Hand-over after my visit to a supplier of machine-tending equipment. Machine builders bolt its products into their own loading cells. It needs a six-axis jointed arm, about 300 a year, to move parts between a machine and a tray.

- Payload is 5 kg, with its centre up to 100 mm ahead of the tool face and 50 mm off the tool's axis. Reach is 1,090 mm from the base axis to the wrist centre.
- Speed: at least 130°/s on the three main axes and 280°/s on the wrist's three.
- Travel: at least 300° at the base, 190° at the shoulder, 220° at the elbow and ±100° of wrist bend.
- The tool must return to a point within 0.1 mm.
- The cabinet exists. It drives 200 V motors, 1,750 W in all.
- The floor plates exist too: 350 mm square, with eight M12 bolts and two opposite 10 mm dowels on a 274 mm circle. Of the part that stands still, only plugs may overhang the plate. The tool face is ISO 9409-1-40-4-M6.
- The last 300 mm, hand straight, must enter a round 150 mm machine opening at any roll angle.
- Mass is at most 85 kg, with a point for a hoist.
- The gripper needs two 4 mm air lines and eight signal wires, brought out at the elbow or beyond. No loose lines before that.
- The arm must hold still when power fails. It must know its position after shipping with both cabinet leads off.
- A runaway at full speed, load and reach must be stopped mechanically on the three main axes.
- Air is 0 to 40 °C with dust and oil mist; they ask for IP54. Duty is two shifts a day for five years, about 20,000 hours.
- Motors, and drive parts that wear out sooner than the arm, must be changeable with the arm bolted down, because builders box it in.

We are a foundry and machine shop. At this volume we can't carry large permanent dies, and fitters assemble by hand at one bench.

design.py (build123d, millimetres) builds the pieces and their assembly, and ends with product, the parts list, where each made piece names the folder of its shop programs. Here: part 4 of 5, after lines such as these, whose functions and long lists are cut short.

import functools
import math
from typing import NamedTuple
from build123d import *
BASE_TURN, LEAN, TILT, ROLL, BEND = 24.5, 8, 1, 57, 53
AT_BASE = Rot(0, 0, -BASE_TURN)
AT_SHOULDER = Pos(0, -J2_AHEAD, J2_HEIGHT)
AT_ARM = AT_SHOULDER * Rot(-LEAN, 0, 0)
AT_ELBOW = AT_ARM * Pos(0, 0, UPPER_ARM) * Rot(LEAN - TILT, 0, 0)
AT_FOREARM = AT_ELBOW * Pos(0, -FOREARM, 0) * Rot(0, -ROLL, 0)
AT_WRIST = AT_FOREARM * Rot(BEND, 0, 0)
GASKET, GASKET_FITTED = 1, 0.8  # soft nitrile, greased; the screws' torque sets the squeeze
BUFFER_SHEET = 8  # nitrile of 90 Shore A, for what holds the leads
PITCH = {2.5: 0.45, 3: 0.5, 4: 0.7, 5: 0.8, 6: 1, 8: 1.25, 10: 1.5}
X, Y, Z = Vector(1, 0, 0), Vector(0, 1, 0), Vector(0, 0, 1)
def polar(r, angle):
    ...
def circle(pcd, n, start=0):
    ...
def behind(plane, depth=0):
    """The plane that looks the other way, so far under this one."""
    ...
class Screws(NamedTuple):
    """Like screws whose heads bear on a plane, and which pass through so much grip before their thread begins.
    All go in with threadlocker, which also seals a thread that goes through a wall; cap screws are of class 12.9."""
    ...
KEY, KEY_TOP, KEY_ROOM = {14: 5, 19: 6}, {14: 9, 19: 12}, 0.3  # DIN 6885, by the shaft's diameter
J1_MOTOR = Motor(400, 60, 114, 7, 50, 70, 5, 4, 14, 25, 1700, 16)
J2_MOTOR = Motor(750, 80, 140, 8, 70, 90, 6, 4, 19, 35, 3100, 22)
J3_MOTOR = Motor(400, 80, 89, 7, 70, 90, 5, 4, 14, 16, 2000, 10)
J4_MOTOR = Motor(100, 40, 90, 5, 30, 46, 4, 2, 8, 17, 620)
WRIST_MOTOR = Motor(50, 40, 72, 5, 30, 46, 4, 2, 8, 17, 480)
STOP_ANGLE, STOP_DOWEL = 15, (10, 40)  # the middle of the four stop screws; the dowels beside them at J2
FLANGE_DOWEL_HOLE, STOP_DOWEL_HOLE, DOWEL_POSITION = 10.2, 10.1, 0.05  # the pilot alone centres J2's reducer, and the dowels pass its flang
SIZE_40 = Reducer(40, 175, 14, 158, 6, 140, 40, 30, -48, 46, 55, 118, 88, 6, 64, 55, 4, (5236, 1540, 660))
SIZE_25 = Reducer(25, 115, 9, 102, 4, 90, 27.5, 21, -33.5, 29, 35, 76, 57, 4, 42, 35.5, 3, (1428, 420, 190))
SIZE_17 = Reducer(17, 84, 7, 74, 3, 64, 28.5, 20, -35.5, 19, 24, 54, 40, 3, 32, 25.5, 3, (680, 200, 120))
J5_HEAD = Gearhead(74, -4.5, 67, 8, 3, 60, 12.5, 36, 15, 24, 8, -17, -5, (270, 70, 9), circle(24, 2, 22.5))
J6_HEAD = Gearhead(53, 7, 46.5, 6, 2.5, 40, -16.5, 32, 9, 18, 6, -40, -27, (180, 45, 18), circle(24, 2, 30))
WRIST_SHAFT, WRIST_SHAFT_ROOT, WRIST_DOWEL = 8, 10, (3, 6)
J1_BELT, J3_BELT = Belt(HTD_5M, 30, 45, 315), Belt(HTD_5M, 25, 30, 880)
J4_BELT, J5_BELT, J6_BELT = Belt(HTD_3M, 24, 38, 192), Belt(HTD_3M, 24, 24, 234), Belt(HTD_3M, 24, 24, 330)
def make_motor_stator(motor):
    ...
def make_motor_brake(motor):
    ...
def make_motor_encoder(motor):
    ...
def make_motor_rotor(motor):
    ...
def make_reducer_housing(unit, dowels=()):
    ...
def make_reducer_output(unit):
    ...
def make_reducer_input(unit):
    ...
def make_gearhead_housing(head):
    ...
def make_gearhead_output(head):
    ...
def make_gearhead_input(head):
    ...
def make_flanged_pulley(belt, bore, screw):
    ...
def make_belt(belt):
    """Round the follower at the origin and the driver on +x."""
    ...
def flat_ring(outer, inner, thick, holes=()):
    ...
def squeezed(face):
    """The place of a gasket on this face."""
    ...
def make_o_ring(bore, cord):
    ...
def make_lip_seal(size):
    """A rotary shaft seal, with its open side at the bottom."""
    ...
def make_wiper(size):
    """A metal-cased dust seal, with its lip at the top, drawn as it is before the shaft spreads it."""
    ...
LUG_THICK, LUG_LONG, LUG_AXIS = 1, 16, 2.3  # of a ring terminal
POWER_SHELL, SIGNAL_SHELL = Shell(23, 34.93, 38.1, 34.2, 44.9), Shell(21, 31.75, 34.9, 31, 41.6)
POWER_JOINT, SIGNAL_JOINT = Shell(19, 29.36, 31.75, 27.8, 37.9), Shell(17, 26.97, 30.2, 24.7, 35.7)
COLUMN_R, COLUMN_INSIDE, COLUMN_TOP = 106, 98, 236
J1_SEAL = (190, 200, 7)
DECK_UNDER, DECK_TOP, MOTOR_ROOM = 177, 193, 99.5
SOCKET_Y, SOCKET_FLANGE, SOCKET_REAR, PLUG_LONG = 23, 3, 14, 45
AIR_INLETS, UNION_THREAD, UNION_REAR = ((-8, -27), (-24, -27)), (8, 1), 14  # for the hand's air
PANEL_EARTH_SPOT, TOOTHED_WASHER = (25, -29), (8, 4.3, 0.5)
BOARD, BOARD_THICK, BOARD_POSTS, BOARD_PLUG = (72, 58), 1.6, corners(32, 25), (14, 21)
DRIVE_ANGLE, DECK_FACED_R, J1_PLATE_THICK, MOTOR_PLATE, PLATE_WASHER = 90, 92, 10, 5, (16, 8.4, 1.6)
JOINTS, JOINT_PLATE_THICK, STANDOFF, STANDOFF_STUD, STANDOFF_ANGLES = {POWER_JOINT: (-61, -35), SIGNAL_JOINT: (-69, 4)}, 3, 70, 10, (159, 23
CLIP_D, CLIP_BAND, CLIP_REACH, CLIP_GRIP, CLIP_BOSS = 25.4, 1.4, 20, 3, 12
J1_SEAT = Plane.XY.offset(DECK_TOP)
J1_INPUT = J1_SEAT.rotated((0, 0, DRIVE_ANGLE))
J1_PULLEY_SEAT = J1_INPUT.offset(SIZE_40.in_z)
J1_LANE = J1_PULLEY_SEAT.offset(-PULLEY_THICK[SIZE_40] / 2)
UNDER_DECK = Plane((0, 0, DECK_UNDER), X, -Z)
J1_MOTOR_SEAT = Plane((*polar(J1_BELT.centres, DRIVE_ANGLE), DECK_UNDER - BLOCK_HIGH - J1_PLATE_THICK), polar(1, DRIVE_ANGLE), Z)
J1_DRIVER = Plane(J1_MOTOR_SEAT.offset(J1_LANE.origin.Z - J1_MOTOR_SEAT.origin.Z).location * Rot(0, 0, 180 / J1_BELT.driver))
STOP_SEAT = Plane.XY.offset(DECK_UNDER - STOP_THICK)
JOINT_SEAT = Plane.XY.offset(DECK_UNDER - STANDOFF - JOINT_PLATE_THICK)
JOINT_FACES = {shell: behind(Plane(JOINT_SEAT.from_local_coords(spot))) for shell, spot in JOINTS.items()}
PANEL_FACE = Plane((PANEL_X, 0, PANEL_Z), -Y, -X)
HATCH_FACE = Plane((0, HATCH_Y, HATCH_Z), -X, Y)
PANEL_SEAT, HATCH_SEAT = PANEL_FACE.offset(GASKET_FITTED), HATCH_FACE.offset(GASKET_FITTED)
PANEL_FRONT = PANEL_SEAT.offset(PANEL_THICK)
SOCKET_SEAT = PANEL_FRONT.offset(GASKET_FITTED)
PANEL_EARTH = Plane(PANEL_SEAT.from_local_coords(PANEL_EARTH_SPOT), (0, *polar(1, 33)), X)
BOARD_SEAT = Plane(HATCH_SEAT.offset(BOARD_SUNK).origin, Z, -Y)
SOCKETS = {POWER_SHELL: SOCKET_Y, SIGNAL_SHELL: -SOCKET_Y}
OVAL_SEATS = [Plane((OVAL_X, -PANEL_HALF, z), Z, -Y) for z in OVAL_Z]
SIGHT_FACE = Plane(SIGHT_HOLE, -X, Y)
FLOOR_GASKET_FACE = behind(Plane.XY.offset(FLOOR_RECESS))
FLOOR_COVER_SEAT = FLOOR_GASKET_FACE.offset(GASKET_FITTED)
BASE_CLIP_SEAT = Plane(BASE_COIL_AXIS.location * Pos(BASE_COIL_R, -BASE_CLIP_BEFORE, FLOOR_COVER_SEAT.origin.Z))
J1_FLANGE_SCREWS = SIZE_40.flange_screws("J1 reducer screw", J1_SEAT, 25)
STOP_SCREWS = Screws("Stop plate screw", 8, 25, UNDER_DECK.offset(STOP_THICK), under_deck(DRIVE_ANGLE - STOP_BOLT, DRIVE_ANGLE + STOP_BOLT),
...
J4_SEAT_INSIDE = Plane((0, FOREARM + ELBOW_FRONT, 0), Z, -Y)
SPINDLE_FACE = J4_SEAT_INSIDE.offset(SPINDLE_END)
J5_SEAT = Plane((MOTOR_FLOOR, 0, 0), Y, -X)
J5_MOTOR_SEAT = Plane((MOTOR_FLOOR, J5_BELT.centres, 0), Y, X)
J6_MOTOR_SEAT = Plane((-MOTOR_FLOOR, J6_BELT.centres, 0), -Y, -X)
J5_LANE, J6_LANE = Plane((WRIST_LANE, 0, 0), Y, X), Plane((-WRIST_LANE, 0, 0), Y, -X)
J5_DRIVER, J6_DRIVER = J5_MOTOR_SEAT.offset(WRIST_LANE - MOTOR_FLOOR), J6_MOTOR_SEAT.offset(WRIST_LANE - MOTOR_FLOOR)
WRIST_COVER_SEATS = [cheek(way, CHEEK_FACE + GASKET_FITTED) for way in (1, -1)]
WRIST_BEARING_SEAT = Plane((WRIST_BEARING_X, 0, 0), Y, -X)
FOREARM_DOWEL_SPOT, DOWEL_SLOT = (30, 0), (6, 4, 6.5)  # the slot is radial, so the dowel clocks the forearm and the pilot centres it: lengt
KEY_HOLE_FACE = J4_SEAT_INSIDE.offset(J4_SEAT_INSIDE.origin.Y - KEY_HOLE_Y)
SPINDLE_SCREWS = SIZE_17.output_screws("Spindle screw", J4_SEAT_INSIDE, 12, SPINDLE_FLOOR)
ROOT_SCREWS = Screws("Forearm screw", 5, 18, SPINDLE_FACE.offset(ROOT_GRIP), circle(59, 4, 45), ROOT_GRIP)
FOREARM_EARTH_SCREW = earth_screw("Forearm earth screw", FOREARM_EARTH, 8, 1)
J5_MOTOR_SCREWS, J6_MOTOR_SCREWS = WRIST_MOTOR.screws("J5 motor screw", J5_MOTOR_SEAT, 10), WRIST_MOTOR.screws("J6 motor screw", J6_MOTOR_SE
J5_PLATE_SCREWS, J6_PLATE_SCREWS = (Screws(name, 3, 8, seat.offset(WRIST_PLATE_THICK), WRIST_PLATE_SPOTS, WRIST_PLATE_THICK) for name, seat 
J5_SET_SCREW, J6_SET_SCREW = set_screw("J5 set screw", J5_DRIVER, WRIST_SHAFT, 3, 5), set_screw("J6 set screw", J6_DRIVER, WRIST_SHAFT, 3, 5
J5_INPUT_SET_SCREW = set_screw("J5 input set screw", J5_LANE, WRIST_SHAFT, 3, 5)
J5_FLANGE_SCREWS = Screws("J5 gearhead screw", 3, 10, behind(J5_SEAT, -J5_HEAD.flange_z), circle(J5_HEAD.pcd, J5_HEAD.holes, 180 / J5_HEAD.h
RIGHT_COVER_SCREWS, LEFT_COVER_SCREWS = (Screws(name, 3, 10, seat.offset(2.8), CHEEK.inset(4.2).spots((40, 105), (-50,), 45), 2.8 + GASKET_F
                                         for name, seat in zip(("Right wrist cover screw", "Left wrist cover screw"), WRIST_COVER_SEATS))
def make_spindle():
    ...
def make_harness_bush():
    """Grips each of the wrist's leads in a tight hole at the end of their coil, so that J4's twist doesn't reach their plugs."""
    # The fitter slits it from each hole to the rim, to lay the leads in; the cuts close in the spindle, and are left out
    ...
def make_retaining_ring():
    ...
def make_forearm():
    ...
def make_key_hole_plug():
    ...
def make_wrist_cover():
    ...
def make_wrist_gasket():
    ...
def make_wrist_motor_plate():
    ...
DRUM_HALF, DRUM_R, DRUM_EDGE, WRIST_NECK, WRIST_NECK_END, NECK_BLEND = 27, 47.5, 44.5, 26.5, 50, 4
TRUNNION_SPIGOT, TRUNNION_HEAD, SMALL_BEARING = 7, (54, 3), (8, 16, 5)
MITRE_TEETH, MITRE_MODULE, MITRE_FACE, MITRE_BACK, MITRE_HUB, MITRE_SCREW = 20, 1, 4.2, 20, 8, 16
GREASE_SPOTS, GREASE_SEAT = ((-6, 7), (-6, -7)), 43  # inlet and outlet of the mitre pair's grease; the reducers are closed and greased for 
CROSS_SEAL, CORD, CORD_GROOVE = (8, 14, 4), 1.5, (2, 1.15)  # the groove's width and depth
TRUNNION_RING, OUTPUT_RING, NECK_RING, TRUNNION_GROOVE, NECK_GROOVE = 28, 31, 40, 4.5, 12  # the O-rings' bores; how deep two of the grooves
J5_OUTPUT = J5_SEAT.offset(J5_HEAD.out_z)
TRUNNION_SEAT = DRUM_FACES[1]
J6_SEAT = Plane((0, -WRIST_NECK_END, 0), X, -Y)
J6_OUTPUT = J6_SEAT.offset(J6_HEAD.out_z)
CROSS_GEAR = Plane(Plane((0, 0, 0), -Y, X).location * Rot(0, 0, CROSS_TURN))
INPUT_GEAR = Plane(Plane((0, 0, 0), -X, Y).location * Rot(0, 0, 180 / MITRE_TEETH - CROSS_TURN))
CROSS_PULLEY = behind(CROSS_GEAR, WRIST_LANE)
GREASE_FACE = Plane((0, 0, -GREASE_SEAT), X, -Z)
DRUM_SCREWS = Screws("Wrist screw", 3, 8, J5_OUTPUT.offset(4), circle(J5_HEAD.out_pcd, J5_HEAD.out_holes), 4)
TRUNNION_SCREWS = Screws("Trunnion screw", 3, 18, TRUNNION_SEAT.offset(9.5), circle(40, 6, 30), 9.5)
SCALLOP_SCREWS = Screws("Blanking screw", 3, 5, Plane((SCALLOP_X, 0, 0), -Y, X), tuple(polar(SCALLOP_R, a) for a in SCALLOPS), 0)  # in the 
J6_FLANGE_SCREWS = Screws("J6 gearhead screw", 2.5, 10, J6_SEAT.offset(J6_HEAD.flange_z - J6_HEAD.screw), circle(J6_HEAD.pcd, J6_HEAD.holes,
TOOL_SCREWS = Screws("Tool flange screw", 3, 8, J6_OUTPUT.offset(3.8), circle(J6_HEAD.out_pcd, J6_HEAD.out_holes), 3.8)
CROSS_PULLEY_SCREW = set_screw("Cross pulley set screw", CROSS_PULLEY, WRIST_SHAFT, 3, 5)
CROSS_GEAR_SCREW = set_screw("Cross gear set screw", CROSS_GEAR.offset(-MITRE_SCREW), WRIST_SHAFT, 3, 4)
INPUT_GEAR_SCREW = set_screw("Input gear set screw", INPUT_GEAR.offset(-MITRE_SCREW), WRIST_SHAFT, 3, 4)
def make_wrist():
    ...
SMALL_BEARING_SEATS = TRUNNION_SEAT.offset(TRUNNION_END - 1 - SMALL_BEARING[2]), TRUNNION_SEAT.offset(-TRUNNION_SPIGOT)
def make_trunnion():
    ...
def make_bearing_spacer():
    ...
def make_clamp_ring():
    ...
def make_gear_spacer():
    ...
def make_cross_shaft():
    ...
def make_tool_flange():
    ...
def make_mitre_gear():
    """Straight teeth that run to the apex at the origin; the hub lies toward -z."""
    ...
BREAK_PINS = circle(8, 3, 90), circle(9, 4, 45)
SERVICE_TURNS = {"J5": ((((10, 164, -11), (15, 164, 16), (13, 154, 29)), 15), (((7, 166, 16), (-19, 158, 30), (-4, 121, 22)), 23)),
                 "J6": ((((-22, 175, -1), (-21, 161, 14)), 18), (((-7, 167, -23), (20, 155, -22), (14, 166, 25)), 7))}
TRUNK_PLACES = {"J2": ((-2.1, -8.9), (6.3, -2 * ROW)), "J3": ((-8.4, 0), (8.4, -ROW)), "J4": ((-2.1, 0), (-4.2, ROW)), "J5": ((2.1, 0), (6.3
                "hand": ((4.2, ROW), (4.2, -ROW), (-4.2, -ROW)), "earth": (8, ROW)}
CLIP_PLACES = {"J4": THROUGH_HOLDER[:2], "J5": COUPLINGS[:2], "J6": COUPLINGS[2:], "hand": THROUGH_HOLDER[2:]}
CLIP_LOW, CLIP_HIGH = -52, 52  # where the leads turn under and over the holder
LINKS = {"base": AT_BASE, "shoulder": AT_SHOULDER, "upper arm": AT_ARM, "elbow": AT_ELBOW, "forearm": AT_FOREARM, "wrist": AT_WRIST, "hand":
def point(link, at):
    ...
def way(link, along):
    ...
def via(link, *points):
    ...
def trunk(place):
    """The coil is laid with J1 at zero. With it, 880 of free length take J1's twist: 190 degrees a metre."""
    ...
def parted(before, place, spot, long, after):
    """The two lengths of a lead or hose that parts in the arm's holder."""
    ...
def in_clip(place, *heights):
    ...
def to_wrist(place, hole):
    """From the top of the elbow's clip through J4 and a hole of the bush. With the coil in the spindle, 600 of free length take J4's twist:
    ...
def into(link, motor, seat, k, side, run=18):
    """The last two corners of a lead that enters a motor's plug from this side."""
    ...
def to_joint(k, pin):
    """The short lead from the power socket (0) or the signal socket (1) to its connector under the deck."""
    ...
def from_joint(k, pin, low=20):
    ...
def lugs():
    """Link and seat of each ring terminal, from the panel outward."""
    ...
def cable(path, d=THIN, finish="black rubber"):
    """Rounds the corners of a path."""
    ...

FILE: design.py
def break_pin(k, pin):
    return tuple(Vector(BREAK_PLUGS[2][k]) + Vector(BREAK_PINS[k][pin]))[:2]


def motor_leads(k):
    """For each motor, the lengths of its lead for power with brake (0) or for the encoder (1), from the connectors under the deck."""
    j2, j3 = (trunk(TRUNK_PLACES[axis][k]) for axis in ("J2", "J3"))
    past = via("shoulder", *((x, *polar(r, HARNESS_ANGLE + 14 * k)) for x, r in (((36, 84),), ((35, 80), (75, 58)))[k]))
    leads = [[from_joint(k, 0, (36, 22)[k]) + via("base", *([(-50, 8, 36)], [])[k]) + into("base", J1_MOTOR, J1_MOTOR_SEAT, k, -X, 22)],
             [from_joint(k, 1) + j2.rise + past + into("shoulder", J2_MOTOR, J2_MOTOR_SEAT, k, (Y, Z)[k], 22)],
             [from_joint(k, 2) + j3.rise + j3.loop + into("upper arm", J3_MOTOR, J3_MOTOR_SEAT, k, X, 45)],
             parted(from_joint(k, 3), TRUNK_PLACES["J4"][k], break_pin(k, 0), BREAK_PLUGS[1], in_clip(CLIP_PLACES["J4"][k], CLIP_LOW, J4_BELT.centres) + into("elbow", J4_MOTOR, J4_MOTOR_SEAT, k, Y, 20))]
    for n, (axis, seat, side) in enumerate((("J5", J5_MOTOR_SEAT, X), ("J6", J6_MOTOR_SEAT, -X))):
        place, (turn, run) = CLIP_PLACES[axis][k], SERVICE_TURNS[axis][k]
        onward = in_clip(place, COUPLING_LONG / 2, CLIP_HIGH) + to_wrist(Vector(place).normalized() * 3.1, (2 * n + k - 1) % 4 + 1) + via("forearm", *turn) + into("forearm", WRIST_MOTOR, seat, k, side, run)
        leads.append([*parted(from_joint(k, 4 + n), TRUNK_PLACES[axis][k], break_pin(k, 1 + n), BREAK_PLUGS[1], in_clip(place, CLIP_LOW, -COUPLING_LONG / 2)), onward])
    return leads


def harness():
    cables = []
    for k, finish in enumerate(("black rubber", "grey rubber")):
        for pin, lengths in enumerate(motor_leads(k)):
            cables += [cable(path, THICK if k == 0 and pin < 3 else THIN, finish) for path in (to_joint(k, pin), *lengths)]
    for pin in range(6):  # the battery's pair for each encoder joins its lead at the signal connector, and runs on in its sleeve
        plug, high = BOARD_SEAT.from_local_coords((BOARD_PLUG[0] + 2 * pin, BOARD_PLUG[1] + 1, BOARD_THICK + 8)), 109 + 2.1 * pin
        end = JOINT_FACES[SIGNAL_JOINT].offset(-SOCKET_REAR).origin + Vector(polar(11, 55 - 12 * pin))
        cables.append(cable(via("base", plug, plug - Y * 12, (-57, 85, high), (-63, 45, high), end + Vector(6, 16, 12), end + Z * 12, end), PAIR, "red rubber"))
    inlets = [PANEL_FRONT.from_local_coords((*spot, -UNION_REAR)) for spot in AIR_INLETS]
    starts = [*(via("base", at, at + X * 18, (at.X + 18, at.Y, 14), (-72, -30, 14)) for at in inlets), from_joint(1, 6)]
    joints = [*((spot, BREAK_UNIONS[1]) for spot in BREAK_UNIONS[2]), (break_pin(1, 3), BREAK_PLUGS[1])]
    cables.append(cable(to_joint(1, 6), THIN, "grey rubber"))
    for start, place, joint, gap, port, finish in zip(starts, TRUNK_PLACES["hand"], joints, CLIP_PLACES["hand"], HAND_PORTS, ("blue plastic", "blue plastic", "grey rubber")):
        end = [SIDE_COVER_TOP.from_local_coords((*port, -UNION_REAR - run)) for run in (18, 0)]
        cables += [cable(path, THIN, finish) for path in parted(start, place, *joint, in_clip(gap, CLIP_LOW, 46) + via("elbow", (end[0].X, end[0].Y, 46), *end))]
    barrels = [via(link, *(seat.from_local_coords((LUG_LONG + run, 0, LUG_AXIS)) for run in (0, 12))) for link, seat in lugs()]
    contact = via("base", *(SOCKET_SEAT.from_local_coords((SOCKET_Y - 7, -12, -SOCKET_REAR - run)) for run in (0, 11)))
    earth, wrist = trunk(TRUNK_PLACES["earth"]), to_wrist(polar(4.7, 45), 0)
    between = [via("base", (-98, 0, 138)), via("base", (-97, 2, 121), (-92, -25, 122), (-68, -63, 135), (-30, -81, 172)),
               via("base", (-30, -88, 120), (-64, -66, 60), (-70, -42, 20)) + earth.rise[:-1] + via("shoulder", (5, 80, -76)),
               via("shoulder", (20, 84, -40)) + earth.rise[-1:] + earth.loop + earth.lower, earth.upper[:-2] + via("elbow", (-15, -5, -5), (-20, -20, -40)),
               via("elbow", (-15, -70, -20)) + wrist[2:] + via("forearm", (24, 168, 0), (22, 150, -20), (20, 134, -23))]
    for start, path, end in zip([contact, *barrels[1::2]], between, barrels[::2]):
        cables.append(cable(start + path + end[::-1], EARTH, "yellow rubber"))
    return cables


# ---------------------------------------------------------------- the product's lists
def copies(*items):
    """Names of copies: of a set of screws, of (name, count), of a copy, or of a piece that is there once."""
    names = []
    for item in items:
        name, count = (item.name, len(item.spots)) if isinstance(item, Screws) else item if isinstance(item, tuple) else (item, 1)
        names += [name] if name.rpartition("-")[2].isdigit() else [f"{name}-{k + 1}" for k in range(count)]
    return names


def put(link, side, *items, travel=300):
    return {"put": [items[0]] if str(items[0])[0] == "@" else copies(*items), "from": list(way(link, side)), "travel": travel}


def drive_in(link, *sets):
    return [put(link, screws.on.z_dir, screws) for screws in sets]


def earthed(link, screw, terminals):
    return [*(put(link, screw.on.z_dir, terminal) for terminal in terminals), *drive_in(link, screw)]


def group(name, first, *steps):
    return {"group": name, "steps": [{"put": copies(*first)}, *steps]}


def wound(belt):
    return {"put": copies(belt), "in_place": "wound"}


def hinge(name, on, moves, at, axis, limits=None):
    joint = {"name": name, "type": "hinge", "on": on, "moves": moves, "at": list(point(on, at)), "axis": list(way(on, axis))}
    return {**joint, "range": limits} if limits else joint


def spinning(name, on, seat):
    return hinge(name, on, name, seat.origin, seat.z_dir)


def threads(d, spots, start, end, pitch=0, male=False):
    return [{"male": male, "d": d, "pitch": pitch or PITCH[d], "from": [*spot, start], "to": [*spot, end]} for spot in spots]


def placed(seat, register, dowels, height):
    """The holes for J2's dowels are held to a close position, from the seat and a register."""
    datums = (*polar(SIZE_40.pcd / 2, STOP_ANGLE), 0), (*register, height)
    return {"datums": [list(seat.from_local_coords(spot)) for spot in datums],
            "features": [{"at": list(seat.from_local_coords((*spot, height))), "size": "H7", "position": DOWEL_POSITION} for spot in dowels]}


def made(folder, material, finish):
    return {"folder": folder, "material": material, "finish": finish}


def bought(name, material, finish, grams, **more):
    return {"bought": name, "material": material, "finish": finish, "grams": grams, **more}


def motor_parts(axis):
    return [f"{axis} {part}" for part in ("stator", "brake", "encoder", "rotor")]


def motor_pieces(axis, motor):
    name = f"AC servo motor 200 V {motor.watts} W, {motor.side} square, {motor.length} long, with 24 V brake, and absolute encoder with its own back-up capacitor"
    looks = ("electrical steel", "black paint", 0.55), ("steel", "grey steel", 0.2), ("PBT", "dark red plastic", 0.05), ("steel", "bright steel", 0.2)
    return {part: bought(name, material, finish, round(motor.grams * share)) for part, (material, finish, share) in zip(motor_parts(axis), looks)}


def reducer_parts(axis):
    return [f"{axis} reducer {part}" for part in ("housing", "output", "input")]


def reducer_pieces(axis, unit, ratio, rated, dowels=()):
    name = f"strain wave reducer, hollow unit {unit.size}, {ratio} to 1, {rated} N m, bore {unit.bore}" + ", with dowel holes" * bool(dowels)
    housing, output, shaft = reducer_parts(axis)
    return {housing: bought(name, "alloy steel", "grey steel", unit.grams[0]),
            output: bought(name, "bearing steel", "bright steel", unit.grams[1], threads=threads(unit.out_screw, circle(unit.out_pcd, 12), unit.out_z, unit.out_z - 1.5 * unit.out_screw)),
            shaft: bought(name, "alloy steel", "bright steel", unit.grams[2], threads=threads(unit.in_screw, circle(unit.in_pcd, 6, 30), unit.in_z, unit.in_z + 4.5))}


def gearhead_pieces(axis, head, size, ratio, rated):
    name = f"strain wave reducer, flat gearhead {size} with crossed roller bearing, {ratio} to 1, {rated} N m" + ", with dowel holes" * bool(head.dowels)
    housing, output, shaft = reducer_parts(axis)
    return {housing: bought(name, "alloy steel", "bright steel", head.grams[0]), shaft: bought(name, "alloy steel", "bright steel", head.grams[2]),
            output: bought(name, "bearing steel", "bright steel", head.grams[1], threads=threads(3, circle(head.out_pcd, head.out_holes), head.out_z, head.out_z - 5))}


def radial_thread(d, z, start, end):
    return [{"male": False, "d": d, "pitch": PITCH[d], "from": [end, 0, z], "to": [start, 0, z]}]


def pulley_piece(belt, bore, screw, grams):
    name = f"flanged timing pulley HTD {belt.form.pitch}M, {belt.driver} teeth, for a belt of {belt.form.belt}, bore {bore}" + ", with keyway" * (bore in KEY)
    start = KEY_TOP[bore] + KEY_ROOM if bore in KEY else bore / 2
    return bought(name, "aluminium 6061-T6", "aluminium", grams, threads=radial_thread(screw, 0, start, belt.tip(belt.driver) - belt.form.groove[1]))


def belt_piece(belt):
    name = f"timing belt round-tooth {belt.form.pitch} mm, {belt.form.belt} wide, endless, {belt.length} long, {belt.count} teeth"
    return bought(name, "rubber", "black rubber", round(belt.length * belt.form.belt * belt.form.pitch / 1300), flexible=True)


def connector_pieces(socket, plug, shell, insert, grams):
    sold = f"MIL-DTL-38999 III, shell {shell.size}, {insert}"
    return {socket: bought(f"square flange receptacle {sold}, keyed, 400 V", "aluminium", "#3c4034 paint", grams[0], threads=threads(shell.thread, [(0, 0)], 7, 19, 2.54, True)),
            plug: bought(f"right-angle plug {sold}, with cable clamp", "aluminium", "#26282a paint", grams[1], threads=threads(shell.thread, [(0, 0)], 8, 19, 2.54))}


def joint_pieces(socket, plug, shell, contacts, grams):
    sold = f"circular connector, plastic shell {shell.size}, {contacts}, keyed"
    return {socket: bought(f"square flange receptacle, {sold}", "PBT", "black plastic", grams[0], threads=threads(shell.thread, [(0, 0)], 7, 19, 2.54, True)),
            plug: bought(f"straight plug with cable clamp, {sold}", "PBT", "black plastic", grams[1], threads=threads(shell.thread, [(0, 0)], 8, 19, 2.54))}

def coupling_piece(d, contacts, key, grams):
    return bought(f"push-pull in-line connector, plug and socket, insulated shell of {d}, {contacts}, key code {key}, with cable collets", "PBT", "dark grey plastic", grams)


def union_piece(name, grams):
    return bought(name, "brass", "nickel", grams, threads=threads(UNION_THREAD[0], [(0, 0)], 0, -UNION_REAR, UNION_THREAD[1], True))


def bearing_parts(name):
    return [f"{name} {part}" for part in ("outer ring", "balls", "inner ring")]


def bearing_pieces(name, size, rating, grams):
    sold = "thin section bearing {} x {} x {}, radial, sealed on both sides, {} kN".format(*size, rating)
    return {part: bought(sold, "bearing steel", "ground steel", g) for part, g in zip(bearing_parts(name), grams)}


if __name__ == "__main__":
    AT_J1_MOTOR, AT_J2_MOTOR, AT_J3_MOTOR = AT_BASE * J1_MOTOR_SEAT.location, AT_SHOULDER * J2_MOTOR_SEAT.location, AT_ARM * J3_MOTOR_SEAT.location
    AT_J4_MOTOR, AT_WRIST_MOTORS = AT_ELBOW * J4_MOTOR_SEAT.location, [AT_FOREARM * seat.location for seat in (J5_MOTOR_SEAT, J6_MOTOR_SEAT)]
    AT_NOSE_BEARING, AT_WRIST_BEARING = AT_ELBOW * FRONT_FACE.offset(NOSE_BEARING_Z).location, AT_FOREARM * WRIST_BEARING_SEAT.location
    AT_SMALL_PULLEYS = [AT_ELBOW * J4_DRIVER.location, *(AT_FOREARM * seat.location for seat in (J5_DRIVER, J6_DRIVER, J5_LANE)), AT_WRIST * CROSS_PULLEY.location]
    AT_POWER, AT_SIGNALS = (AT_BASE * SOCKET_SEAT.location * Pos(middle, 0) for middle in SOCKETS.values())
    AT_HAND_PORTS = [AT_ELBOW * SIDE_COVER_TOP.location * Pos(*spot) for spot in HAND_PORTS]
    AT_POWER_JOINT, AT_SIGNAL_JOINT = (AT_BASE * face.location for face in JOINT_FACES.values())
    AT_COUPLINGS = [AT_ELBOW * ELBOW_CLIP_AXIS.location * Pos(*spot) for spot in COUPLINGS]
    AT_BREAK_PLUGS, AT_BREAK_UNIONS = ([AT_ARM * BREAK_AXIS.location * Pos(*spot) for spot in spots] for _, _, spots in (BREAK_PLUGS, BREAK_UNIONS))
    AT_PLUG_SEATS = [AT_SHOULDER * PORT_FACE.location, *(AT_WRIST * GREASE_FACE.location * Pos(*spot) for spot in GREASE_SPOTS)]
    oval_plug, clip, mark, screw_plug, terminal, air_union = make_oval_plug(), make_clip(CLIP_D, CLIP_REACH), make_zero_mark(), make_screw_plug(), make_ring_terminal(), make_union(2.5)
    j2_buffer, j3_buffer, pulley_flange, bracket_washer = make_j2_buffer(), make_j3_buffer(), make_j3_pulley_flange(), flat_ring(*BRACKET_WASHER)
    key_hole_plug, wrist_dowel, stop_dowel = make_key_hole_plug(), make_dowel(*WRIST_DOWEL), make_dowel(*STOP_DOWEL)
    standoff, plate_washer, sealing_ring, hose_union = make_standoff(6, 10, STANDOFF, STANDOFF_STUD), flat_ring(*PLATE_WASHER), flat_ring(*SEALING_RING), make_coupling(*BREAK_UNIONS[:2], 0)
    wrist_cover, wrist_gasket, wrist_plate, mitre_gear = make_wrist_cover(), make_wrist_gasket(), make_wrist_motor_plate(), make_mitre_gear()
    small_outer, small_inner = make_small_bearing_ring(True), make_small_bearing_ring(False)

    assembly = Compound(children=[
        AT_BASE * make_base(),  # Base-1
        AT_BASE * FLOOR_COVER_SEAT.location * make_floor_cover(),  # Floor cover-1
        AT_BASE * squeezed(FLOOR_GASKET_FACE) * make_floor_gasket(),  # Floor gasket-1
        AT_BASE * squeezed(PANEL_FACE) * make_panel_gasket(),  # Panel gasket-1
        AT_BASE * PANEL_SEAT.location * make_connector_panel(),  # Connector panel-1
        AT_BASE * PANEL_EARTH.location * flat_ring(*TOOTHED_WASHER),  # Toothed washer-1
        AT_BASE * squeezed(PANEL_FRONT) * Pos(SOCKETS[POWER_SHELL], 0) * make_socket_gasket(POWER_SHELL),  # Power socket gasket-1
        AT_BASE * squeezed(PANEL_FRONT) * Pos(SOCKETS[SIGNAL_SHELL], 0) * make_socket_gasket(SIGNAL_SHELL),  # Socket gasket-1
        AT_POWER * make_socket(POWER_SHELL),  # Power socket-1
        AT_POWER * make_plug(POWER_SHELL),  # Power plug-1
        AT_SIGNALS * make_socket(SIGNAL_SHELL),  # Socket-1
        AT_SIGNALS * make_plug(SIGNAL_SHELL),  # Plug-1
        *[place * air_union for place in (*(AT_BASE * PANEL_FRONT.location * Pos(*spot) for spot in AIR_INLETS), *AT_HAND_PORTS[:2])],  # Air union
        *[AT_BASE * seat.location * oval_plug for seat in OVAL_SEATS],  # Oval plug
        AT_BASE * squeezed(HATCH_FACE) * make_battery_gasket(),  # Battery gasket-1
        AT_BASE * HATCH_SEAT.location * make_battery_cover(),  # Battery cover-1
        AT_BASE * BOARD_SEAT.location * make_battery_board(),  # Battery board-1
        AT_BASE * JOINT_SEAT.location * make_junction_plate(),  # Junction plate-1
        AT_POWER_JOINT * make_socket(POWER_JOINT),  # Power junction socket-1
        AT_POWER_JOINT * make_plug(POWER_JOINT, straight=True),  # Power junction plug-1
        AT_SIGNAL_JOINT * make_socket(SIGNAL_JOINT),  # Signal junction socket-1
        AT_SIGNAL_JOINT * make_plug(SIGNAL_JOINT, straight=True),  # Signal junction plug-1
        *[LINKS[link] * seat.location * terminal for link, seat in lugs()],  # Earth terminal
        *[place * clip for place in (AT_BASE * BASE_CLIP_SEAT.location, *(AT_ARM * seat.location for seat in ARM_CLIP_SEATS))],  # Harness clip
        AT_ELBOW * ELBOW_CLIP_SEAT.location * make_clip(*WIDE_CLIP),  # Holder clip-1
        AT_ELBOW * ELBOW_CLIP_AXIS.offset(-BUFFER_SHEET / 2).location * make_coupling_holder(),  # Coupling holder-1
        AT_COUPLINGS[0] * make_coupling(COUPLING_SHELLS[0]),  # J5 power coupling-1
        AT_COUPLINGS[1] * make_coupling(COUPLING_SHELLS[1]),  # J5 encoder coupling-1
        AT_COUPLINGS[2] * make_coupling(COUPLING_SHELLS[0], rings=2),  # J6 power coupling-1
        AT_COUPLINGS[3] * make_coupling(COUPLING_SHELLS[1], rings=2),  # J6 encoder coupling-1
        AT_ARM * BREAK_SEAT.location * make_clip(*BREAK_CLIP),  # Break clip-1
        AT_ARM * BREAK_AXIS.offset(-BUFFER_SHEET / 2).location * make_break_holder(),  # Break holder-1
        AT_BREAK_PLUGS[0] * make_coupling(*BREAK_PLUGS[:2]),  # Arm power coupling-1
        AT_BREAK_PLUGS[1] * make_coupling(*BREAK_PLUGS[:2], rings=2),  # Arm signal coupling-1
        *[place * hose_union for place in AT_BREAK_UNIONS],  # Hose union
        AT_BASE * J1_SEAT.location * make_reducer_housing(SIZE_40),  # J1 reducer housing-1
        AT_SHOULDER * J1_SEAT_ABOVE.location * make_reducer_output(SIZE_40),  # J1 reducer output-1
        AT_BASE * J1_INPUT.location * make_reducer_input(SIZE_40),  # J1 reducer input-1
        AT_BASE * J1_PULLEY_SEAT.location * make_j1_pulley(),  # J1 pulley-1
        AT_BASE * J1_LANE.location * make_belt(J1_BELT),  # J1 belt-1
        AT_BASE * J1_DRIVER.location * make_flanged_pulley(J1_BELT, J1_MOTOR.shaft, J1_SET_SCREW.d),  # J1 motor pulley-1
        AT_J1_MOTOR * make_motor_stator(J1_MOTOR),  # J1 stator-1
        AT_J1_MOTOR * make_motor_brake(J1_MOTOR),  # J1 brake-1
        AT_J1_MOTOR * make_motor_encoder(J1_MOTOR),  # J1 encoder-1
        AT_J1_MOTOR * Rot(0, 0, 180 / J1_BELT.driver) * make_motor_rotor(J1_MOTOR),  # J1 rotor-1
        AT_J1_MOTOR * make_j1_motor_plate(),  # J1 motor plate-1
        AT_BASE * UNDER_DECK.location * make_motor_block(1),  # Left motor block-1
        AT_BASE * UNDER_DECK.location * make_motor_block(-1),  # Right motor block-1
        *[AT_BASE * J1_PLATE_SCREWS.on.location * Pos(*spot, -PLATE_WASHER[2]) * plate_washer for spot in J1_PLATE_SCREWS.spots],  # J1 plate washer
        *[AT_BASE * Pos(*polar(SIZE_40.pcd / 2, a), DECK_UNDER - STANDOFF) * standoff for a in STANDOFF_ANGLES],  # Standoff
        AT_BASE * STOP_SEAT.location * make_stop_plate(),  # Stop plate-1
        AT_BASE * SIGHT_FACE.location * key_hole_plug,  # Sight plug-1
        AT_BASE * Pos(0, 0, COLUMN_TOP - J1_SEAL[2]) * make_wiper(J1_SEAL),  # J1 seal-1
        *J1_FLANGE_SCREWS.fitted(AT_BASE),  # J1 reducer screw
        *J1_PULLEY_SCREWS.fitted(AT_BASE),  # J1 pulley screw
        *J1_MOTOR_SCREWS.fitted(AT_BASE),  # J1 motor screw
        *J1_PLATE_SCREWS.fitted(AT_BASE),  # J1 plate screw
        *J1_SET_SCREW.fitted(AT_BASE),  # J1 set screw
        *STOP_SCREWS.fitted(AT_BASE),  # Stop plate screw
        *FLOOR_SCREWS.fitted(AT_BASE),  # Floor cover screw
        *PANEL_SCREWS.fitted(AT_BASE),  # Panel screw
        *SOCKET_SCREWS.fitted(AT_BASE),  # Socket screw
        *HATCH_SCREWS.fitted(AT_BASE),  # Battery cover screw
        *BLOCK_SCREWS.fitted(AT_BASE),  # Motor block screw
        *JOINT_PLATE_SCREWS.fitted(AT_BASE),  # Junction plate screw
        *JOINT_SCREWS.fitted(AT_BASE),  # Junction screw
        *PANEL_EARTH_SCREW.fitted(AT_BASE),  # Panel earth screw
        *BOARD_SCREWS.fitted(AT_BASE),  # Board screw
        *BASE_CLIP_SCREW.fitted(AT_BASE),  # Base clip screw
        *EARTH_SCREW.fitted(AT_BASE),  # Earth screw
        *FOOT_EARTH_SCREW.fitted(AT_BASE),  # Foot earth screw

        AT_SHOULDER * TABLE_SEAT.location * make_turntable(),  # Turntable-1
        AT_SHOULDER * J1_TUBE_SEAT.location * make_j1_tube(),  # J1 tube-1
        AT_SHOULDER * SOLE_DOWEL * make_dowel(6, 24),  # Shoulder dowel-1
        AT_SHOULDER * make_shoulder(),  # Shoulder-1
        AT_SHOULDER * LID_SEAT.location * make_shoulder_plate(),  # Shoulder plate-1
        AT_SHOULDER * squeezed(PAD_FACE) * make_shoulder_gasket(),  # Shoulder gasket-1
        AT_SHOULDER * squeezed(END_FACE) * make_motor_gasket(),  # Motor gasket-1
        AT_SHOULDER * SLEEVE_SEAT.location * make_j2_sleeve(),  # J2 sleeve-1
        AT_SHOULDER * J2_STOP_SEAT.location * make_j2_stop(),  # J2 stop-1
        *[AT_SHOULDER * J2_STOP_SEAT.location * face.location * j2_buffer for face in J2_BUFFER_FACES],  # J2 buffer
        *[AT_SHOULDER * J2_SEAT.location * Pos(*spot, -J2_DOWEL_DEEP) * stop_dowel for spot in J2_DOWELS],  # J2 stop dowel
        AT_SHOULDER * J2_SEAT.location * make_j2_loop_guide(),  # J2 loop guide-1
        AT_SHOULDER * CONE_SEAT.location * make_motor_cover(),  # Motor cover-1
        *[place * mark for place in (AT_SHOULDER * J2_MARK_SEAT.location, AT_ARM * J3_MARK_SEAT.location)],  # Zero mark
        *[place * Pos(0, 0, SEALING_RING[2]) * screw_plug for place in AT_PLUG_SEATS],  # Screw plug
        *[place * sealing_ring for place in AT_PLUG_SEATS],  # Sealing ring
        AT_SHOULDER * J2_SEAT.location * make_reducer_housing(SIZE_40, J2_DOWELS),  # J2 reducer housing-1
        AT_ARM * J2_SEAT.location * make_reducer_output(SIZE_40),  # J2 reducer output-1
        AT_SHOULDER * J2_SEAT.location * make_reducer_input(SIZE_40),  # J2 reducer input-1
        AT_SHOULDER * INPUT_SEAT.location * make_j2_input_ring(),  # J2 input ring-1
        AT_SHOULDER * DISC_SEAT.location * make_j2_coupling_disc(),  # J2 coupling disc-1
        AT_SHOULDER * HUB_SEAT.location * make_j2_hub(),  # J2 hub-1
        AT_SHOULDER * ADAPTER_SEAT.location * make_j2_adapter(),  # J2 adapter-1
        AT_SHOULDER * ADAPTER_SEAT.offset(O_RING_ROOM[1] / 2).location * make_o_ring(SIZE_40.body, O_RING),  # O-ring-1
        AT_J2_MOTOR * make_motor_stator(J2_MOTOR),  # J2 stator-1
        AT_J2_MOTOR * make_motor_brake(J2_MOTOR),  # J2 brake-1
        AT_J2_MOTOR * make_motor_encoder(J2_MOTOR),  # J2 encoder-1
        AT_SHOULDER * J2_SEAT.offset(BULKHEAD - J2_MOTOR_X).location * make_motor_rotor(J2_MOTOR),  # J2 rotor-1
        *TABLE_SCREWS.fitted(AT_SHOULDER),  # Turntable screw
        *SOLE_SCREWS.fitted(AT_SHOULDER),  # Shoulder screw
        *J2_FLANGE_SCREWS.fitted(AT_SHOULDER),  # J2 reducer screw
        *HUB_SCREWS.fitted(AT_SHOULDER),  # J2 hub screw
        *HUB_SET_SCREW.fitted(AT_SHOULDER),  # J2 set screw
        *ADAPTER_SCREWS.fitted(AT_SHOULDER),  # J2 adapter screw
        *J2_MOTOR_SCREWS.fitted(AT_SHOULDER),  # J2 motor screw
        *CONE_SCREWS.fitted(AT_SHOULDER),  # Motor cover screw
        *LID_SCREWS.fitted(AT_SHOULDER),  # Shoulder plate screw
        *J2_MARK_SCREWS.fitted(AT_SHOULDER),  # J2 mark screw
        *J2_STOP_SCREWS.fitted(AT_SHOULDER),  # J2 stop screw
        *GUIDE_SCREWS.fitted(AT_SHOULDER),  # J2 guide screw
        *SHOULDER_EARTH_SCREW.fitted(AT_SHOULDER),  # Shoulder earth screw

        AT_ARM * make_upper_arm(),  # Upper arm-1
        AT_ARM * squeezed(RIM_FACE) * make_arm_gasket(),  # Arm gasket-1
        AT_ARM * ARM_COVER_SEAT.location * make_arm_cover(),  # Arm cover-1
        AT_ARM * HUB_MOUTH.offset(-J2_SEAL[2]).location * make_wiper(J2_SEAL),  # J2 seal-1
        AT_ARM * POST_SEAT.location * make_j2_load_ring(),  # J2 load ring-1
        AT_ARM * TROUGH_SEAT.location * make_j2_loop_trough(),  # J2 loop trough-1
        AT_ARM * DOG_SEAT.location * make_j3_stop(),  # J3 stop-1
        AT_ARM * J3_SEAT.location * make_reducer_housing(SIZE_25),  # J3 reducer housing-1
        AT_ELBOW * J3_SEAT_INSIDE.location * make_reducer_output(SIZE_25),  # J3 reducer output-1
        AT_ARM * J3_SEAT.location * make_reducer_input(SIZE_25),  # J3 reducer input-1
        AT_ARM * J3_PULLEY_SEAT.location * make_j3_pulley(),  # J3 pulley-1
        *[AT_ARM * seat.location * pulley_flange for seat in J3_FLANGE_SEATS],  # J3 pulley flange
        AT_ARM * J3_LANE.location * make_belt(J3_BELT),  # J3 belt-1
        AT_ARM * J3_DRIVER.location * make_flanged_pulley(J3_BELT, J3_MOTOR.shaft, J3_SET_SCREW.d),  # J3 motor pulley-1
        AT_J3_MOTOR * make_motor_stator(J3_MOTOR),  # J3 stator-1
        AT_J3_MOTOR * make_motor_brake(J3_MOTOR),  # J3 brake-1
        AT_J3_MOTOR * make_motor_encoder(J3_MOTOR),  # J3 encoder-1
        AT_J3_MOTOR * make_motor_rotor(J3_MOTOR),  # J3 rotor-1
        AT_J3_MOTOR * make_j3_motor_plate(),  # J3 motor plate-1
        *POST_SCREWS_J2.fitted(AT_ARM),  # Upper arm screw
        *J3_FLANGE_SCREWS.fitted(AT_ARM),  # J3 reducer screw
        *J3_PULLEY_SCREWS.fitted(AT_ARM),  # J3 pulley screw
        *J3_MOTOR_SCREWS.fitted(AT_ARM),  # J3 motor screw
        *J3_PLATE_SCREWS.fitted(AT_ARM),  # J3 plate screw
        *J3_SET_SCREW.fitted(AT_ARM),  # J3 set screw
        *ARM_CLIP_SCREWS.fitted(AT_ARM),  # Arm clip screw
        *BREAK_CLIP_SCREW.fitted(AT_ARM),  # Break clip screw
        *TROUGH_SCREWS.fitted(AT_ARM),  # J2 trough screw
        *ARM_COVER_SCREWS.fitted(AT_ARM),  # Arm cover screw
        *J3_MARK_SCREWS.fitted(AT_ARM),  # J3 mark screw
        *DOG_SCREWS.fitted(AT_ARM),  # J3 stop screw
        *ARM_EARTH_SCREW.fitted(AT_ARM),  # Arm earth screw

        AT_ELBOW * make_elbow(),  # Elbow-1
        AT_ELBOW * ELBOW_PAD_FACE.location * make_j3_tube(),  # J3 tube-1
        AT_ELBOW * squeezed(SIDE_FACE) * make_elbow_gasket(),  # Elbow gasket-1
        AT_ELBOW * SIDE_COVER_SEAT.location * make_elbow_cover(),  # Elbow cover-1
        AT_HAND_PORTS[2] * make_union(0),  # Hand socket-1
        AT_ELBOW * ELBOW_PAD_FACE.location * make_j3_load_ring(),  # J3 load ring-1
        *[AT_ELBOW * seat * j3_buffer for seat in J3_BUFFER_SEATS],  # J3 buffer
        AT_ELBOW * squeezed(FRONT_FACE) * make_belt_gasket(),  # Belt gasket-1
        AT_ELBOW * BELT_COVER_SEAT.location * make_belt_cover(),  # Belt cover-1
        AT_ELBOW * FRONT_FACE.location * make_collar(),  # Collar-1

        AT_ELBOW * J4_SEAT.location * make_reducer_housing(SIZE_17),  # J4 reducer housing-1
        AT_FOREARM * J4_SEAT_INSIDE.location * make_reducer_output(SIZE_17),  # J4 reducer output-1
        AT_ELBOW * J4_SEAT.location * make_reducer_input(SIZE_17),  # J4 reducer input-1
        AT_ELBOW * J4_PULLEY_SEAT.location * make_j4_pulley(),  # J4 pulley-1
        AT_ELBOW * J4_LANE.location * make_belt(J4_BELT),  # J4 belt-1
        *[place * make_flanged_pulley(J5_BELT, WRIST_SHAFT, J5_SET_SCREW.d) for place in AT_SMALL_PULLEYS],  # Small pulley
        AT_J4_MOTOR * make_motor_stator(J4_MOTOR),  # J4 stator-1
        AT_J4_MOTOR * make_motor_brake(J4_MOTOR),  # J4 brake-1
        AT_J4_MOTOR * make_motor_encoder(J4_MOTOR),  # J4 encoder-1
        AT_J4_MOTOR * make_motor_rotor(J4_MOTOR),  # J4 rotor-1
        AT_ELBOW * make_j4_bracket(),  # J4 bracket-1
        *[AT_ELBOW * BRACKET_SCREWS.on.location * Pos(*spot, -BRACKET_WASHER[2]) * bracket_washer for spot in BRACKET_SCREWS.spots],  # Bracket washer
        AT_NOSE_BEARING * make_bearing_ring(NOSE_BEARING, True),  # Nose bearing outer ring-1
        AT_NOSE_BEARING * make_bearing_balls(NOSE_BEARING),  # Nose bearing balls-1
        AT_NOSE_BEARING * make_bearing_ring(NOSE_BEARING, False),  # Nose bearing inner ring-1
        AT_ELBOW * FRONT_FACE.offset(SEAL_Z).location * make_lip_seal(NOSE_SEAL),  # Nose seal-1
        *ELBOW_SCREWS.fitted(AT_ELBOW),  # Elbow screw
        *J4_FLANGE_SCREWS.fitted(AT_ELBOW),  # J4 reducer screw
        *J4_PULLEY_SCREWS.fitted(AT_ELBOW),  # J4 pulley screw
        *J4_MOTOR_SCREWS.fitted(AT_ELBOW),  # J4 motor screw
        *J4_SET_SCREW.fitted(AT_ELBOW),  # J4 set screw
        *BRACKET_SCREWS.fitted(AT_ELBOW),  # Bracket screw
        *ELBOW_CLIP_SCREW.fitted(AT_ELBOW),  # Elbow clip screw
        *COLLAR_SCREWS.fitted(AT_ELBOW),  # Collar screw
        *BELT_COVER_SCREWS.fitted(AT_ELBOW),  # Belt cover screw
        *SIDE_COVER_SCREWS.fitted(AT_ELBOW),  # Elbow cover screw
        *ELBOW_EARTH_SCREW.fitted(AT_ELBOW),  # Elbow earth screw

        AT_FOREARM * J4_SEAT_INSIDE.location * make_spindle(),  # Spindle-1
        AT_FOREARM * J4_SEAT_INSIDE.offset(SIZE_17.out_z + SPINDLE_FLOOR).location * make_j4_tube(),  # J4 tube-1
        AT_FOREARM * SPINDLE_FACE.location * Pos(*FOREARM_DOWEL_SPOT, -6) * make_dowel(4, 12),  # Forearm dowel-1
        AT_FOREARM * J4_SEAT_INSIDE.offset(NOSE_BEARING_Z).location * make_retaining_ring(),  # Retaining ring-1
        AT_FOREARM * J4_SEAT_INSIDE.offset(BUSH_Z).location * make_harness_bush(),  # Harness bush-1
        AT_FOREARM * make_forearm(),  # Forearm-1
        *[AT_FOREARM * KEY_HOLE_FACE.location * Pos(*spot) * key_hole_plug for spot in ROOT_SCREWS.spots],  # Key hole plug
        *[AT_FOREARM * seat.offset(-(GASKET_FITTED + GASKET) / 2).location * wrist_gasket for seat in WRIST_COVER_SEATS],  # Wrist gasket
        *[AT_FOREARM * seat.location * wrist_cover for seat in WRIST_COVER_SEATS],  # Wrist cover
        *[place * make_motor_stator(WRIST_MOTOR) for place in AT_WRIST_MOTORS],  # Wrist stator
        *[place * make_motor_brake(WRIST_MOTOR) for place in AT_WRIST_MOTORS],  # Wrist brake
        *[place * make_motor_encoder(WRIST_MOTOR) for place in AT_WRIST_MOTORS],  # Wrist encoder
        *[place * make_motor_rotor(WRIST_MOTOR) for place in AT_WRIST_MOTORS],  # Wrist rotor
        *[place * wrist_plate for place in AT_WRIST_MOTORS],  # Wrist motor plate
        AT_FOREARM * J5_LANE.location * make_belt(J5_BELT),  # J5 belt-1
        AT_FOREARM * J6_LANE.location * make_belt(J6_BELT),  # J6 belt-1
        AT_FOREARM * J5_SEAT.location * make_gearhead_housing(J5_HEAD),  # J5 reducer housing-1
        AT_WRIST * J5_SEAT.location * make_gearhead_output(J5_HEAD),  # J5 reducer output-1
        AT_FOREARM * J5_SEAT.location * make_gearhead_input(J5_HEAD),  # J5 reducer input-1
        AT_WRIST_BEARING * make_bearing_ring(WRIST_BEARING, True),  # Wrist bearing outer ring-1
        AT_WRIST_BEARING * make_bearing_balls(WRIST_BEARING),  # Wrist bearing balls-1
        AT_WRIST_BEARING * make_bearing_ring(WRIST_BEARING, False),  # Wrist bearing inner ring-1
        *SPINDLE_SCREWS.fitted(AT_FOREARM),  # Spindle screw
        *ROOT_SCREWS.fitted(AT_FOREARM),  # Forearm screw
        *J5_MOTOR_SCREWS.fitted(AT_FOREARM),  # J5 motor screw
        *J6_MOTOR_SCREWS.fitted(AT_FOREARM),  # J6 motor screw
        *J5_PLATE_SCREWS.fitted(AT_FOREARM),  # J5 plate screw
        *J6_PLATE_SCREWS.fitted(AT_FOREARM),  # J6 plate screw
        *J5_SET_SCREW.fitted(AT_FOREARM),  # J5 set screw
        *J6_SET_SCREW.fitted(AT_FOREARM),  # J6 set screw
        *J5_INPUT_SET_SCREW.fitted(AT_FOREARM),  # J5 input set screw
        *J5_FLANGE_SCREWS.fitted(AT_FOREARM),  # J5 gearhead screw
        *RIGHT_COVER_SCREWS.fitted(AT_FOREARM),  # Right wrist cover screw
        *LEFT_COVER_SCREWS.fitted(AT_FOREARM),  # Left wrist cover screw
        *FOREARM_EARTH_SCREW.fitted(AT_FOREARM),  # Forearm earth screw

        AT_WRIST * make_wrist(),  # Wrist-1
        *[AT_WRIST * J5_OUTPUT.location * Pos(*spot, -WRIST_DOWEL[1] / 2) * wrist_dowel for spot in J5_HEAD.dowels],  # Wrist dowel
        AT_WRIST * TRUNNION_SEAT.location * make_trunnion(),  # Trunnion-1
        *[AT_WRIST * seat.location * small_outer for seat in SMALL_BEARING_SEATS],  # Cross bearing outer ring
        *[AT_WRIST * seat.location * small_inner for seat in SMALL_BEARING_SEATS],  # Cross bearing inner ring
        AT_WRIST * SMALL_BEARING_SEATS[1].offset(SMALL_BEARING[2]).location * make_bearing_spacer(),  # Bearing spacer-1
        AT_WRIST * TRUNNION_SEAT.location * make_clamp_ring(),  # Clamp ring-1
        AT_WRIST * SMALL_BEARING_SEATS[1].offset(SMALL_BEARING[2] + 2).location * make_lip_seal(CROSS_SEAL),  # Cross shaft seal-1
        AT_WRIST * TRUNNION_SEAT.offset(CORD_GROOVE[0] / 2 - TRUNNION_GROOVE).location * make_o_ring(TRUNNION_RING, CORD),  # Trunnion O-ring-1
        AT_WRIST * J5_OUTPUT.offset(CORD_GROOVE[1] / 2).location * make_o_ring(OUTPUT_RING, CORD),  # J5 O-ring-1
        AT_WRIST * J6_SEAT.offset(CORD_GROOVE[0] / 2 - NECK_GROOVE).location * make_o_ring(NECK_RING, CORD),  # J6 O-ring-1
        AT_WRIST * CROSS_GEAR.location * make_cross_shaft(),  # Cross shaft-1
        *[AT_WRIST * seat.location * mitre_gear for seat in (CROSS_GEAR, INPUT_GEAR)],  # Mitre gear
        AT_WRIST * behind(INPUT_GEAR, MITRE_BACK).location * make_gear_spacer(),  # Gear spacer-1
        AT_WRIST * J6_SEAT.location * make_gearhead_housing(J6_HEAD),  # J6 reducer housing-1
        AT_WRIST * J6_SEAT.location * make_gearhead_output(J6_HEAD),  # J6 reducer output-1
        AT_WRIST * behind(INPUT_GEAR, WRIST_NECK_END).location * make_gearhead_input(J6_HEAD),  # J6 reducer input-1
        AT_WRIST * J6_OUTPUT.location * make_tool_flange(),  # Tool flange-1
        *[AT_WRIST * J6_OUTPUT.location * Pos(*spot, -WRIST_DOWEL[1] / 2) * wrist_dowel for spot in J6_HEAD.dowels],  # Tool flange dowel
        *DRUM_SCREWS.fitted(AT_WRIST),  # Wrist screw
        *TRUNNION_SCREWS.fitted(AT_WRIST),  # Trunnion screw
        *SCALLOP_SCREWS.fitted(AT_WRIST),  # Blanking screw
        *J6_FLANGE_SCREWS.fitted(AT_WRIST),  # J6 gearhead screw
        *TOOL_SCREWS.fitted(AT_WRIST),  # Tool flange screw
        *CROSS_PULLEY_SCREW.fitted(AT_WRIST),  # Cross pulley set screw
        *CROSS_GEAR_SCREW.fitted(AT_WRIST),  # Cross gear set screw
        *INPUT_GEAR_SCREW.fitted(AT_WRIST),  # Input gear set screw
    ])

    # The foundry treats the aluminium castings to T6; their routes leave that step out
    PAINT, CAST, BAR, SHEET, STEEL, ACETAL = "#dcded2 paint", "aluminium A356", "aluminium 6061-T6", "aluminium 5052-H32", "mild steel S235", "acetal (POM)"
    RUBBER, STRONG = ("rubber NBR", "black rubber"), "structural steel S355"
    ORIGIN, J1_POSE, J3_POSE = (0, 0, 0), BASE_TURN - 90, 90 + LEAN - TILT
    RATIOS = {"J1": 80, "J2": 160, "J3": 100, "J4": 50, "J5": 100, "J6": 80}
    TERMINALS = copies(("Earth terminal", len(lugs())))
    IN_ELBOW_HOLDER = copies(*(f"{axis} {lead} coupling" for axis in ("J5", "J6") for lead in ("power", "encoder")))
    IN_ARM_HOLDER = copies("Arm power coupling", "Arm signal coupling", ("Hose union", 2))
    WRIST_MOTORS = [[f"{part}-{k}" for part in motor_parts("Wrist")] for k in (1, 2)]

    product = {
        "name": "Six-axis industrial robot arm, 5 kg",
        "yearly": 300,
        "pieces": {
            "Base": made("base", "cast iron", PAINT),
            "Floor cover": made("floor_cover", STEEL, "zinc steel"),
            "Connector panel": made("connector_panel", STEEL, PAINT),
            "Battery cover": made("battery_cover", CAST, PAINT),
            "Battery board": made("battery_board", "FR4", "green"),
            "J1 motor plate": made("j1_motor_plate", SHEET, "aluminium"),
            "Left motor block": made("left_motor_block", BAR, "aluminium"),
            "Right motor block": made("right_motor_block", BAR, "aluminium"),
            "Junction plate": made("junction_plate", STEEL, "zinc steel"),
            "J1 pulley": made("j1_pulley", BAR, "aluminium"),
            "Stop plate": made("stop_plate", STRONG, "zinc steel"),
            "Floor gasket": made("floor_gasket", *RUBBER),
            "Panel gasket": made("panel_gasket", *RUBBER),
            "Battery gasket": made("battery_gasket", *RUBBER),
            "Turntable": made("turntable", "steel C45", PAINT),
            "J1 tube": made("j1_tube", ACETAL, "white plastic"),
            "Shoulder": made("shoulder", CAST, PAINT),
            "Shoulder plate": made("shoulder_plate", SHEET, "#b4b2ba paint"),
            "Motor cover": made("motor_cover", CAST, PAINT),
            "Zero mark": made("zero_mark", STEEL, "blackened steel"),
            "J2 hub": made("j2_hub", "steel C45", "blackened steel"),
            "J2 coupling disc": made("j2_coupling_disc", ACETAL, "white plastic"),
            "J2 input ring": made("j2_input_ring", "steel C45", "blackened steel"),
            "J2 sleeve": made("j2_sleeve", BAR, "dark grey aluminium"),
            "J2 stop": made("j2_stop", STRONG, "blackened steel"),
            "J2 buffer": made("j2_buffer", "aluminium 1050-H14", "aluminium"),
            "J2 loop guide": made("j2_loop_guide", "PA6", "white plastic"),
            "J2 loop trough": made("j2_loop_trough", "PA6", "white plastic"),
            "J2 load ring": made("j2_load_ring", "steel C45", "blackened steel"),
            "Shoulder gasket": made("shoulder_gasket", *RUBBER),
            "Motor gasket": made("motor_gasket", *RUBBER),
            "J2 adapter": made("j2_adapter", BAR, "aluminium"),
            "Upper arm": made("upper_arm", CAST, PAINT),
            "Arm gasket": made("arm_gasket", *RUBBER),
            "Arm cover": made("arm_cover", CAST, PAINT),
            "J3 pulley": made("j3_pulley", BAR, "aluminium"),
            "J3 pulley flange": made("j3_pulley_flange", STEEL, "zinc steel"),
            "J3 stop": made("j3_stop", STRONG, "blackened steel"),
            "J3 buffer": made("j3_buffer", "aluminium 1050-H14", "aluminium"),
            "J3 load ring": made("j3_load_ring", "steel C45", "blackened steel"),
            "J3 motor plate": made("j3_motor_plate", STEEL, "zinc steel"),
            "Elbow": made("elbow", CAST, PAINT),
            "J3 tube": made("j3_tube", ACETAL, "white plastic"),
            "Elbow gasket": made("elbow_gasket", *RUBBER),
            "Elbow cover": made("elbow_cover", SHEET, PAINT),
            "Belt cover": made("belt_cover", SHEET, PAINT),
            "Coupling holder": made("coupling_holder", *RUBBER),
            "Break holder": made("break_holder", *RUBBER),
            "Harness bush": made("harness_bush", *RUBBER),
            "Belt gasket": made("belt_gasket", *RUBBER),
            "Collar": made("collar", BAR, PAINT),
            "J4 pulley": made("j4_pulley", BAR, "aluminium"),
            "J4 bracket": made("j4_bracket", STEEL, "zinc steel"),
            "Spindle": made("spindle", BAR, "dark grey aluminium"),
            "J4 tube": made("j4_tube", ACETAL, "white plastic"),
            "Forearm": made("forearm", CAST, PAINT),
            "Wrist gasket": made("wrist_gasket", *RUBBER),
            "Wrist cover": made("wrist_cover", CAST, PAINT),
            "Wrist motor plate": made("wrist_motor_plate", STEEL, "zinc steel"),
            "Wrist": made("wrist", CAST, PAINT),
            "Trunnion": made("trunnion", BAR, "aluminium"),
            "Bearing spacer": made("bearing_spacer", BAR, "aluminium"),
            "Clamp ring": made("clamp_ring", BAR, "aluminium"),
            "Gear spacer": made("gear_spacer", "steel C45", "bright steel"),
            "Cross shaft": made("cross_shaft", "steel C45", "bright steel"),
            "Tool flange": made("tool_flange", "steel C45", "blackened steel"),
            **motor_pieces("J1", J1_MOTOR), **motor_pieces("J2", J2_MOTOR), **motor_pieces("J3", J3_MOTOR), **motor_pieces("J4", J4_MOTOR), **motor_pieces("Wrist", WRIST_MOTOR),
            **reducer_pieces("J1", SIZE_40, RATIOS["J1"], 206), **reducer_pieces("J2", SIZE_40, RATIOS["J2"], 294, J2_DOWELS),
            **reducer_pieces("J3", SIZE_25, RATIOS["J3"], 67), **reducer_pieces("J4", SIZE_17, RATIOS["J4"], 16),
            **gearhead_pieces("J5", J5_HEAD, 17, RATIOS["J5"], 16), **gearhead_pieces("J6", J6_HEAD, 14, RATIOS["J6"], 5.4),
            "J1 belt": belt_piece(J1_BELT), "J3 belt": belt_piece(J3_BELT), "J4 belt": belt_piece(J4_BELT), "J5 belt": belt_piece(J5_BELT), "J6 belt": belt_piece(J6_BELT),
            "J1 motor pulley": pulley_piece(J1_BELT, J1_MOTOR.shaft, 4, 42),
            "J3 motor pulley": pulley_piece(J3_BELT, J3_MOTOR.shaft, 4, 27),
            "Small pulley": pulley_piece(J5_BELT, WRIST_SHAFT, 3, 9),
            "Mitre gear": bought("mitre gear, module 1, 20 teeth, bore 8, hardened", "steel C45", "blackened steel", 16, threads=radial_thread(3, -MITRE_SCREW, 4, MITRE_HUB)),
            **bearing_pieces("Nose bearing", NOSE_BEARING, 11.4, (48.6, 11.9, 42.7)), **bearing_pieces("Wrist bearing", WRIST_BEARING, 6.1, (23.6, 6.9, 20.7)),
            "Cross bearing outer ring": {"bought": "BEARING 688"},  # sealed on both sides
            "Cross bearing inner ring": {"bought": "BEARING 688"},
            "Nose seal": bought("rotary shaft seal 65 x 80 x 8, type A, nbr", "rubber NBR", "black rubber", 20),
            "J1 seal": bought("metal-cased wiper seal {} x {} x {}, nbr".format(*J1_SEAL), *RUBBER, 36),
            "J2 seal": bought("metal-cased wiper seal {} x {} x {}, nbr".format(*J2_SEAL), *RUBBER, 38),
            "Retaining ring": bought("snap ring for a shaft of 60, 1.5 thick", "spring steel", "blackened steel", 6.7, flexible=True),
            "Cross shaft seal": bought("rotary shaft seal {} x {} x {}, type A, nbr".format(*CROSS_SEAL), *RUBBER, 0.6),
            "O-ring": {"bought": "ORING 140x2"},
            **{name: {"bought": f"ORING {bore}x{CORD}"} for name, bore in (("Trunnion O-ring", TRUNNION_RING), ("J5 O-ring", OUTPUT_RING), ("J6 O-ring", NECK_RING))},
            "Sealing ring": bought("flat sealing ring DIN 7603 8 x 11.5 x 1, copper, for M8", "copper", "copper", 0.45),
            **{name: bought(f"conductive flange gasket for a square flange receptacle, shell {shell.size}, 1 thick", "silicone", "dark grey rubber", 1.7)
               for name, shell in (("Power socket gasket", POWER_SHELL), ("Socket gasket", SIGNAL_SHELL))},
            "J1 plate washer": {"bought": "ISO7089 M8"}, "Bracket washer": {"bought": "ISO7089 M5"},
            "J2 stop dowel": bought("hardened dowel pin ISO 8734, {} x {}".format(*STOP_DOWEL), "bearing steel", "ground steel", 24.5),
            "Shoulder dowel": {"bought": "ISO2338 6x24"}, "Forearm dowel": {"bought": "ISO2338 4x12"}, "Wrist dowel": {"bought": "ISO2338 3x6"}, "Tool flange dowel": {"bought": "ISO2338 3x6"},
            "Standoff": bought(f"hexagon standoff M6 x {STANDOFF}, male-female, 10 across flats, steel", STEEL, "zinc steel", 47,
                               threads=threads(6, [(0, 0)], 0, 12) + threads(6, [(0, 0)], STANDOFF, STANDOFF + STANDOFF_STUD, male=True)),
            **{f"{axis} power coupling": coupling_piece(COUPLING_SHELLS[0], "6 contacts, 400 V 4 A", key, 7) for axis, key in (("J5", "A"), ("J6", "B"))},
            **{f"{axis} encoder coupling": coupling_piece(COUPLING_SHELLS[1], "7 contacts, 60 V 1 A", key, 5) for axis, key in (("J5", "A"), ("J6", "B"))},
            "Arm power coupling": coupling_piece(BREAK_PLUGS[0], "19 contacts, 400 V 4 A", "A", 22),
            "Arm signal coupling": coupling_piece(BREAK_PLUGS[0], "32 contacts, 60 V 1.5 A", "B", 22),
            "Hose union": bought("straight push-in union for hose of 4", "PBT", "blue plastic", 3),
            **joint_pieces("Power junction socket", "Power junction plug", POWER_JOINT, "12 contacts of 13 A and 25 of 5 A, 400 V", (32, 42)),
            **joint_pieces("Signal junction socket", "Signal junction plug", SIGNAL_JOINT, "55 contacts of 3 A, 60 V", (27, 35)),
            **connector_pieces("Power socket", "Power plug", POWER_SHELL, "insert 23-54, 4 contacts of 23 A, 9 of 13 A and 40 of 5 A", (55, 160)),
            **connector_pieces("Socket", "Plug", SIGNAL_SHELL, "insert 21-41, 41 contacts of 7.5 A", (45, 130)),
            "Air union": union_piece("bulkhead push-in union for hose of 4, M8x1, with sealing ring", 7.5),
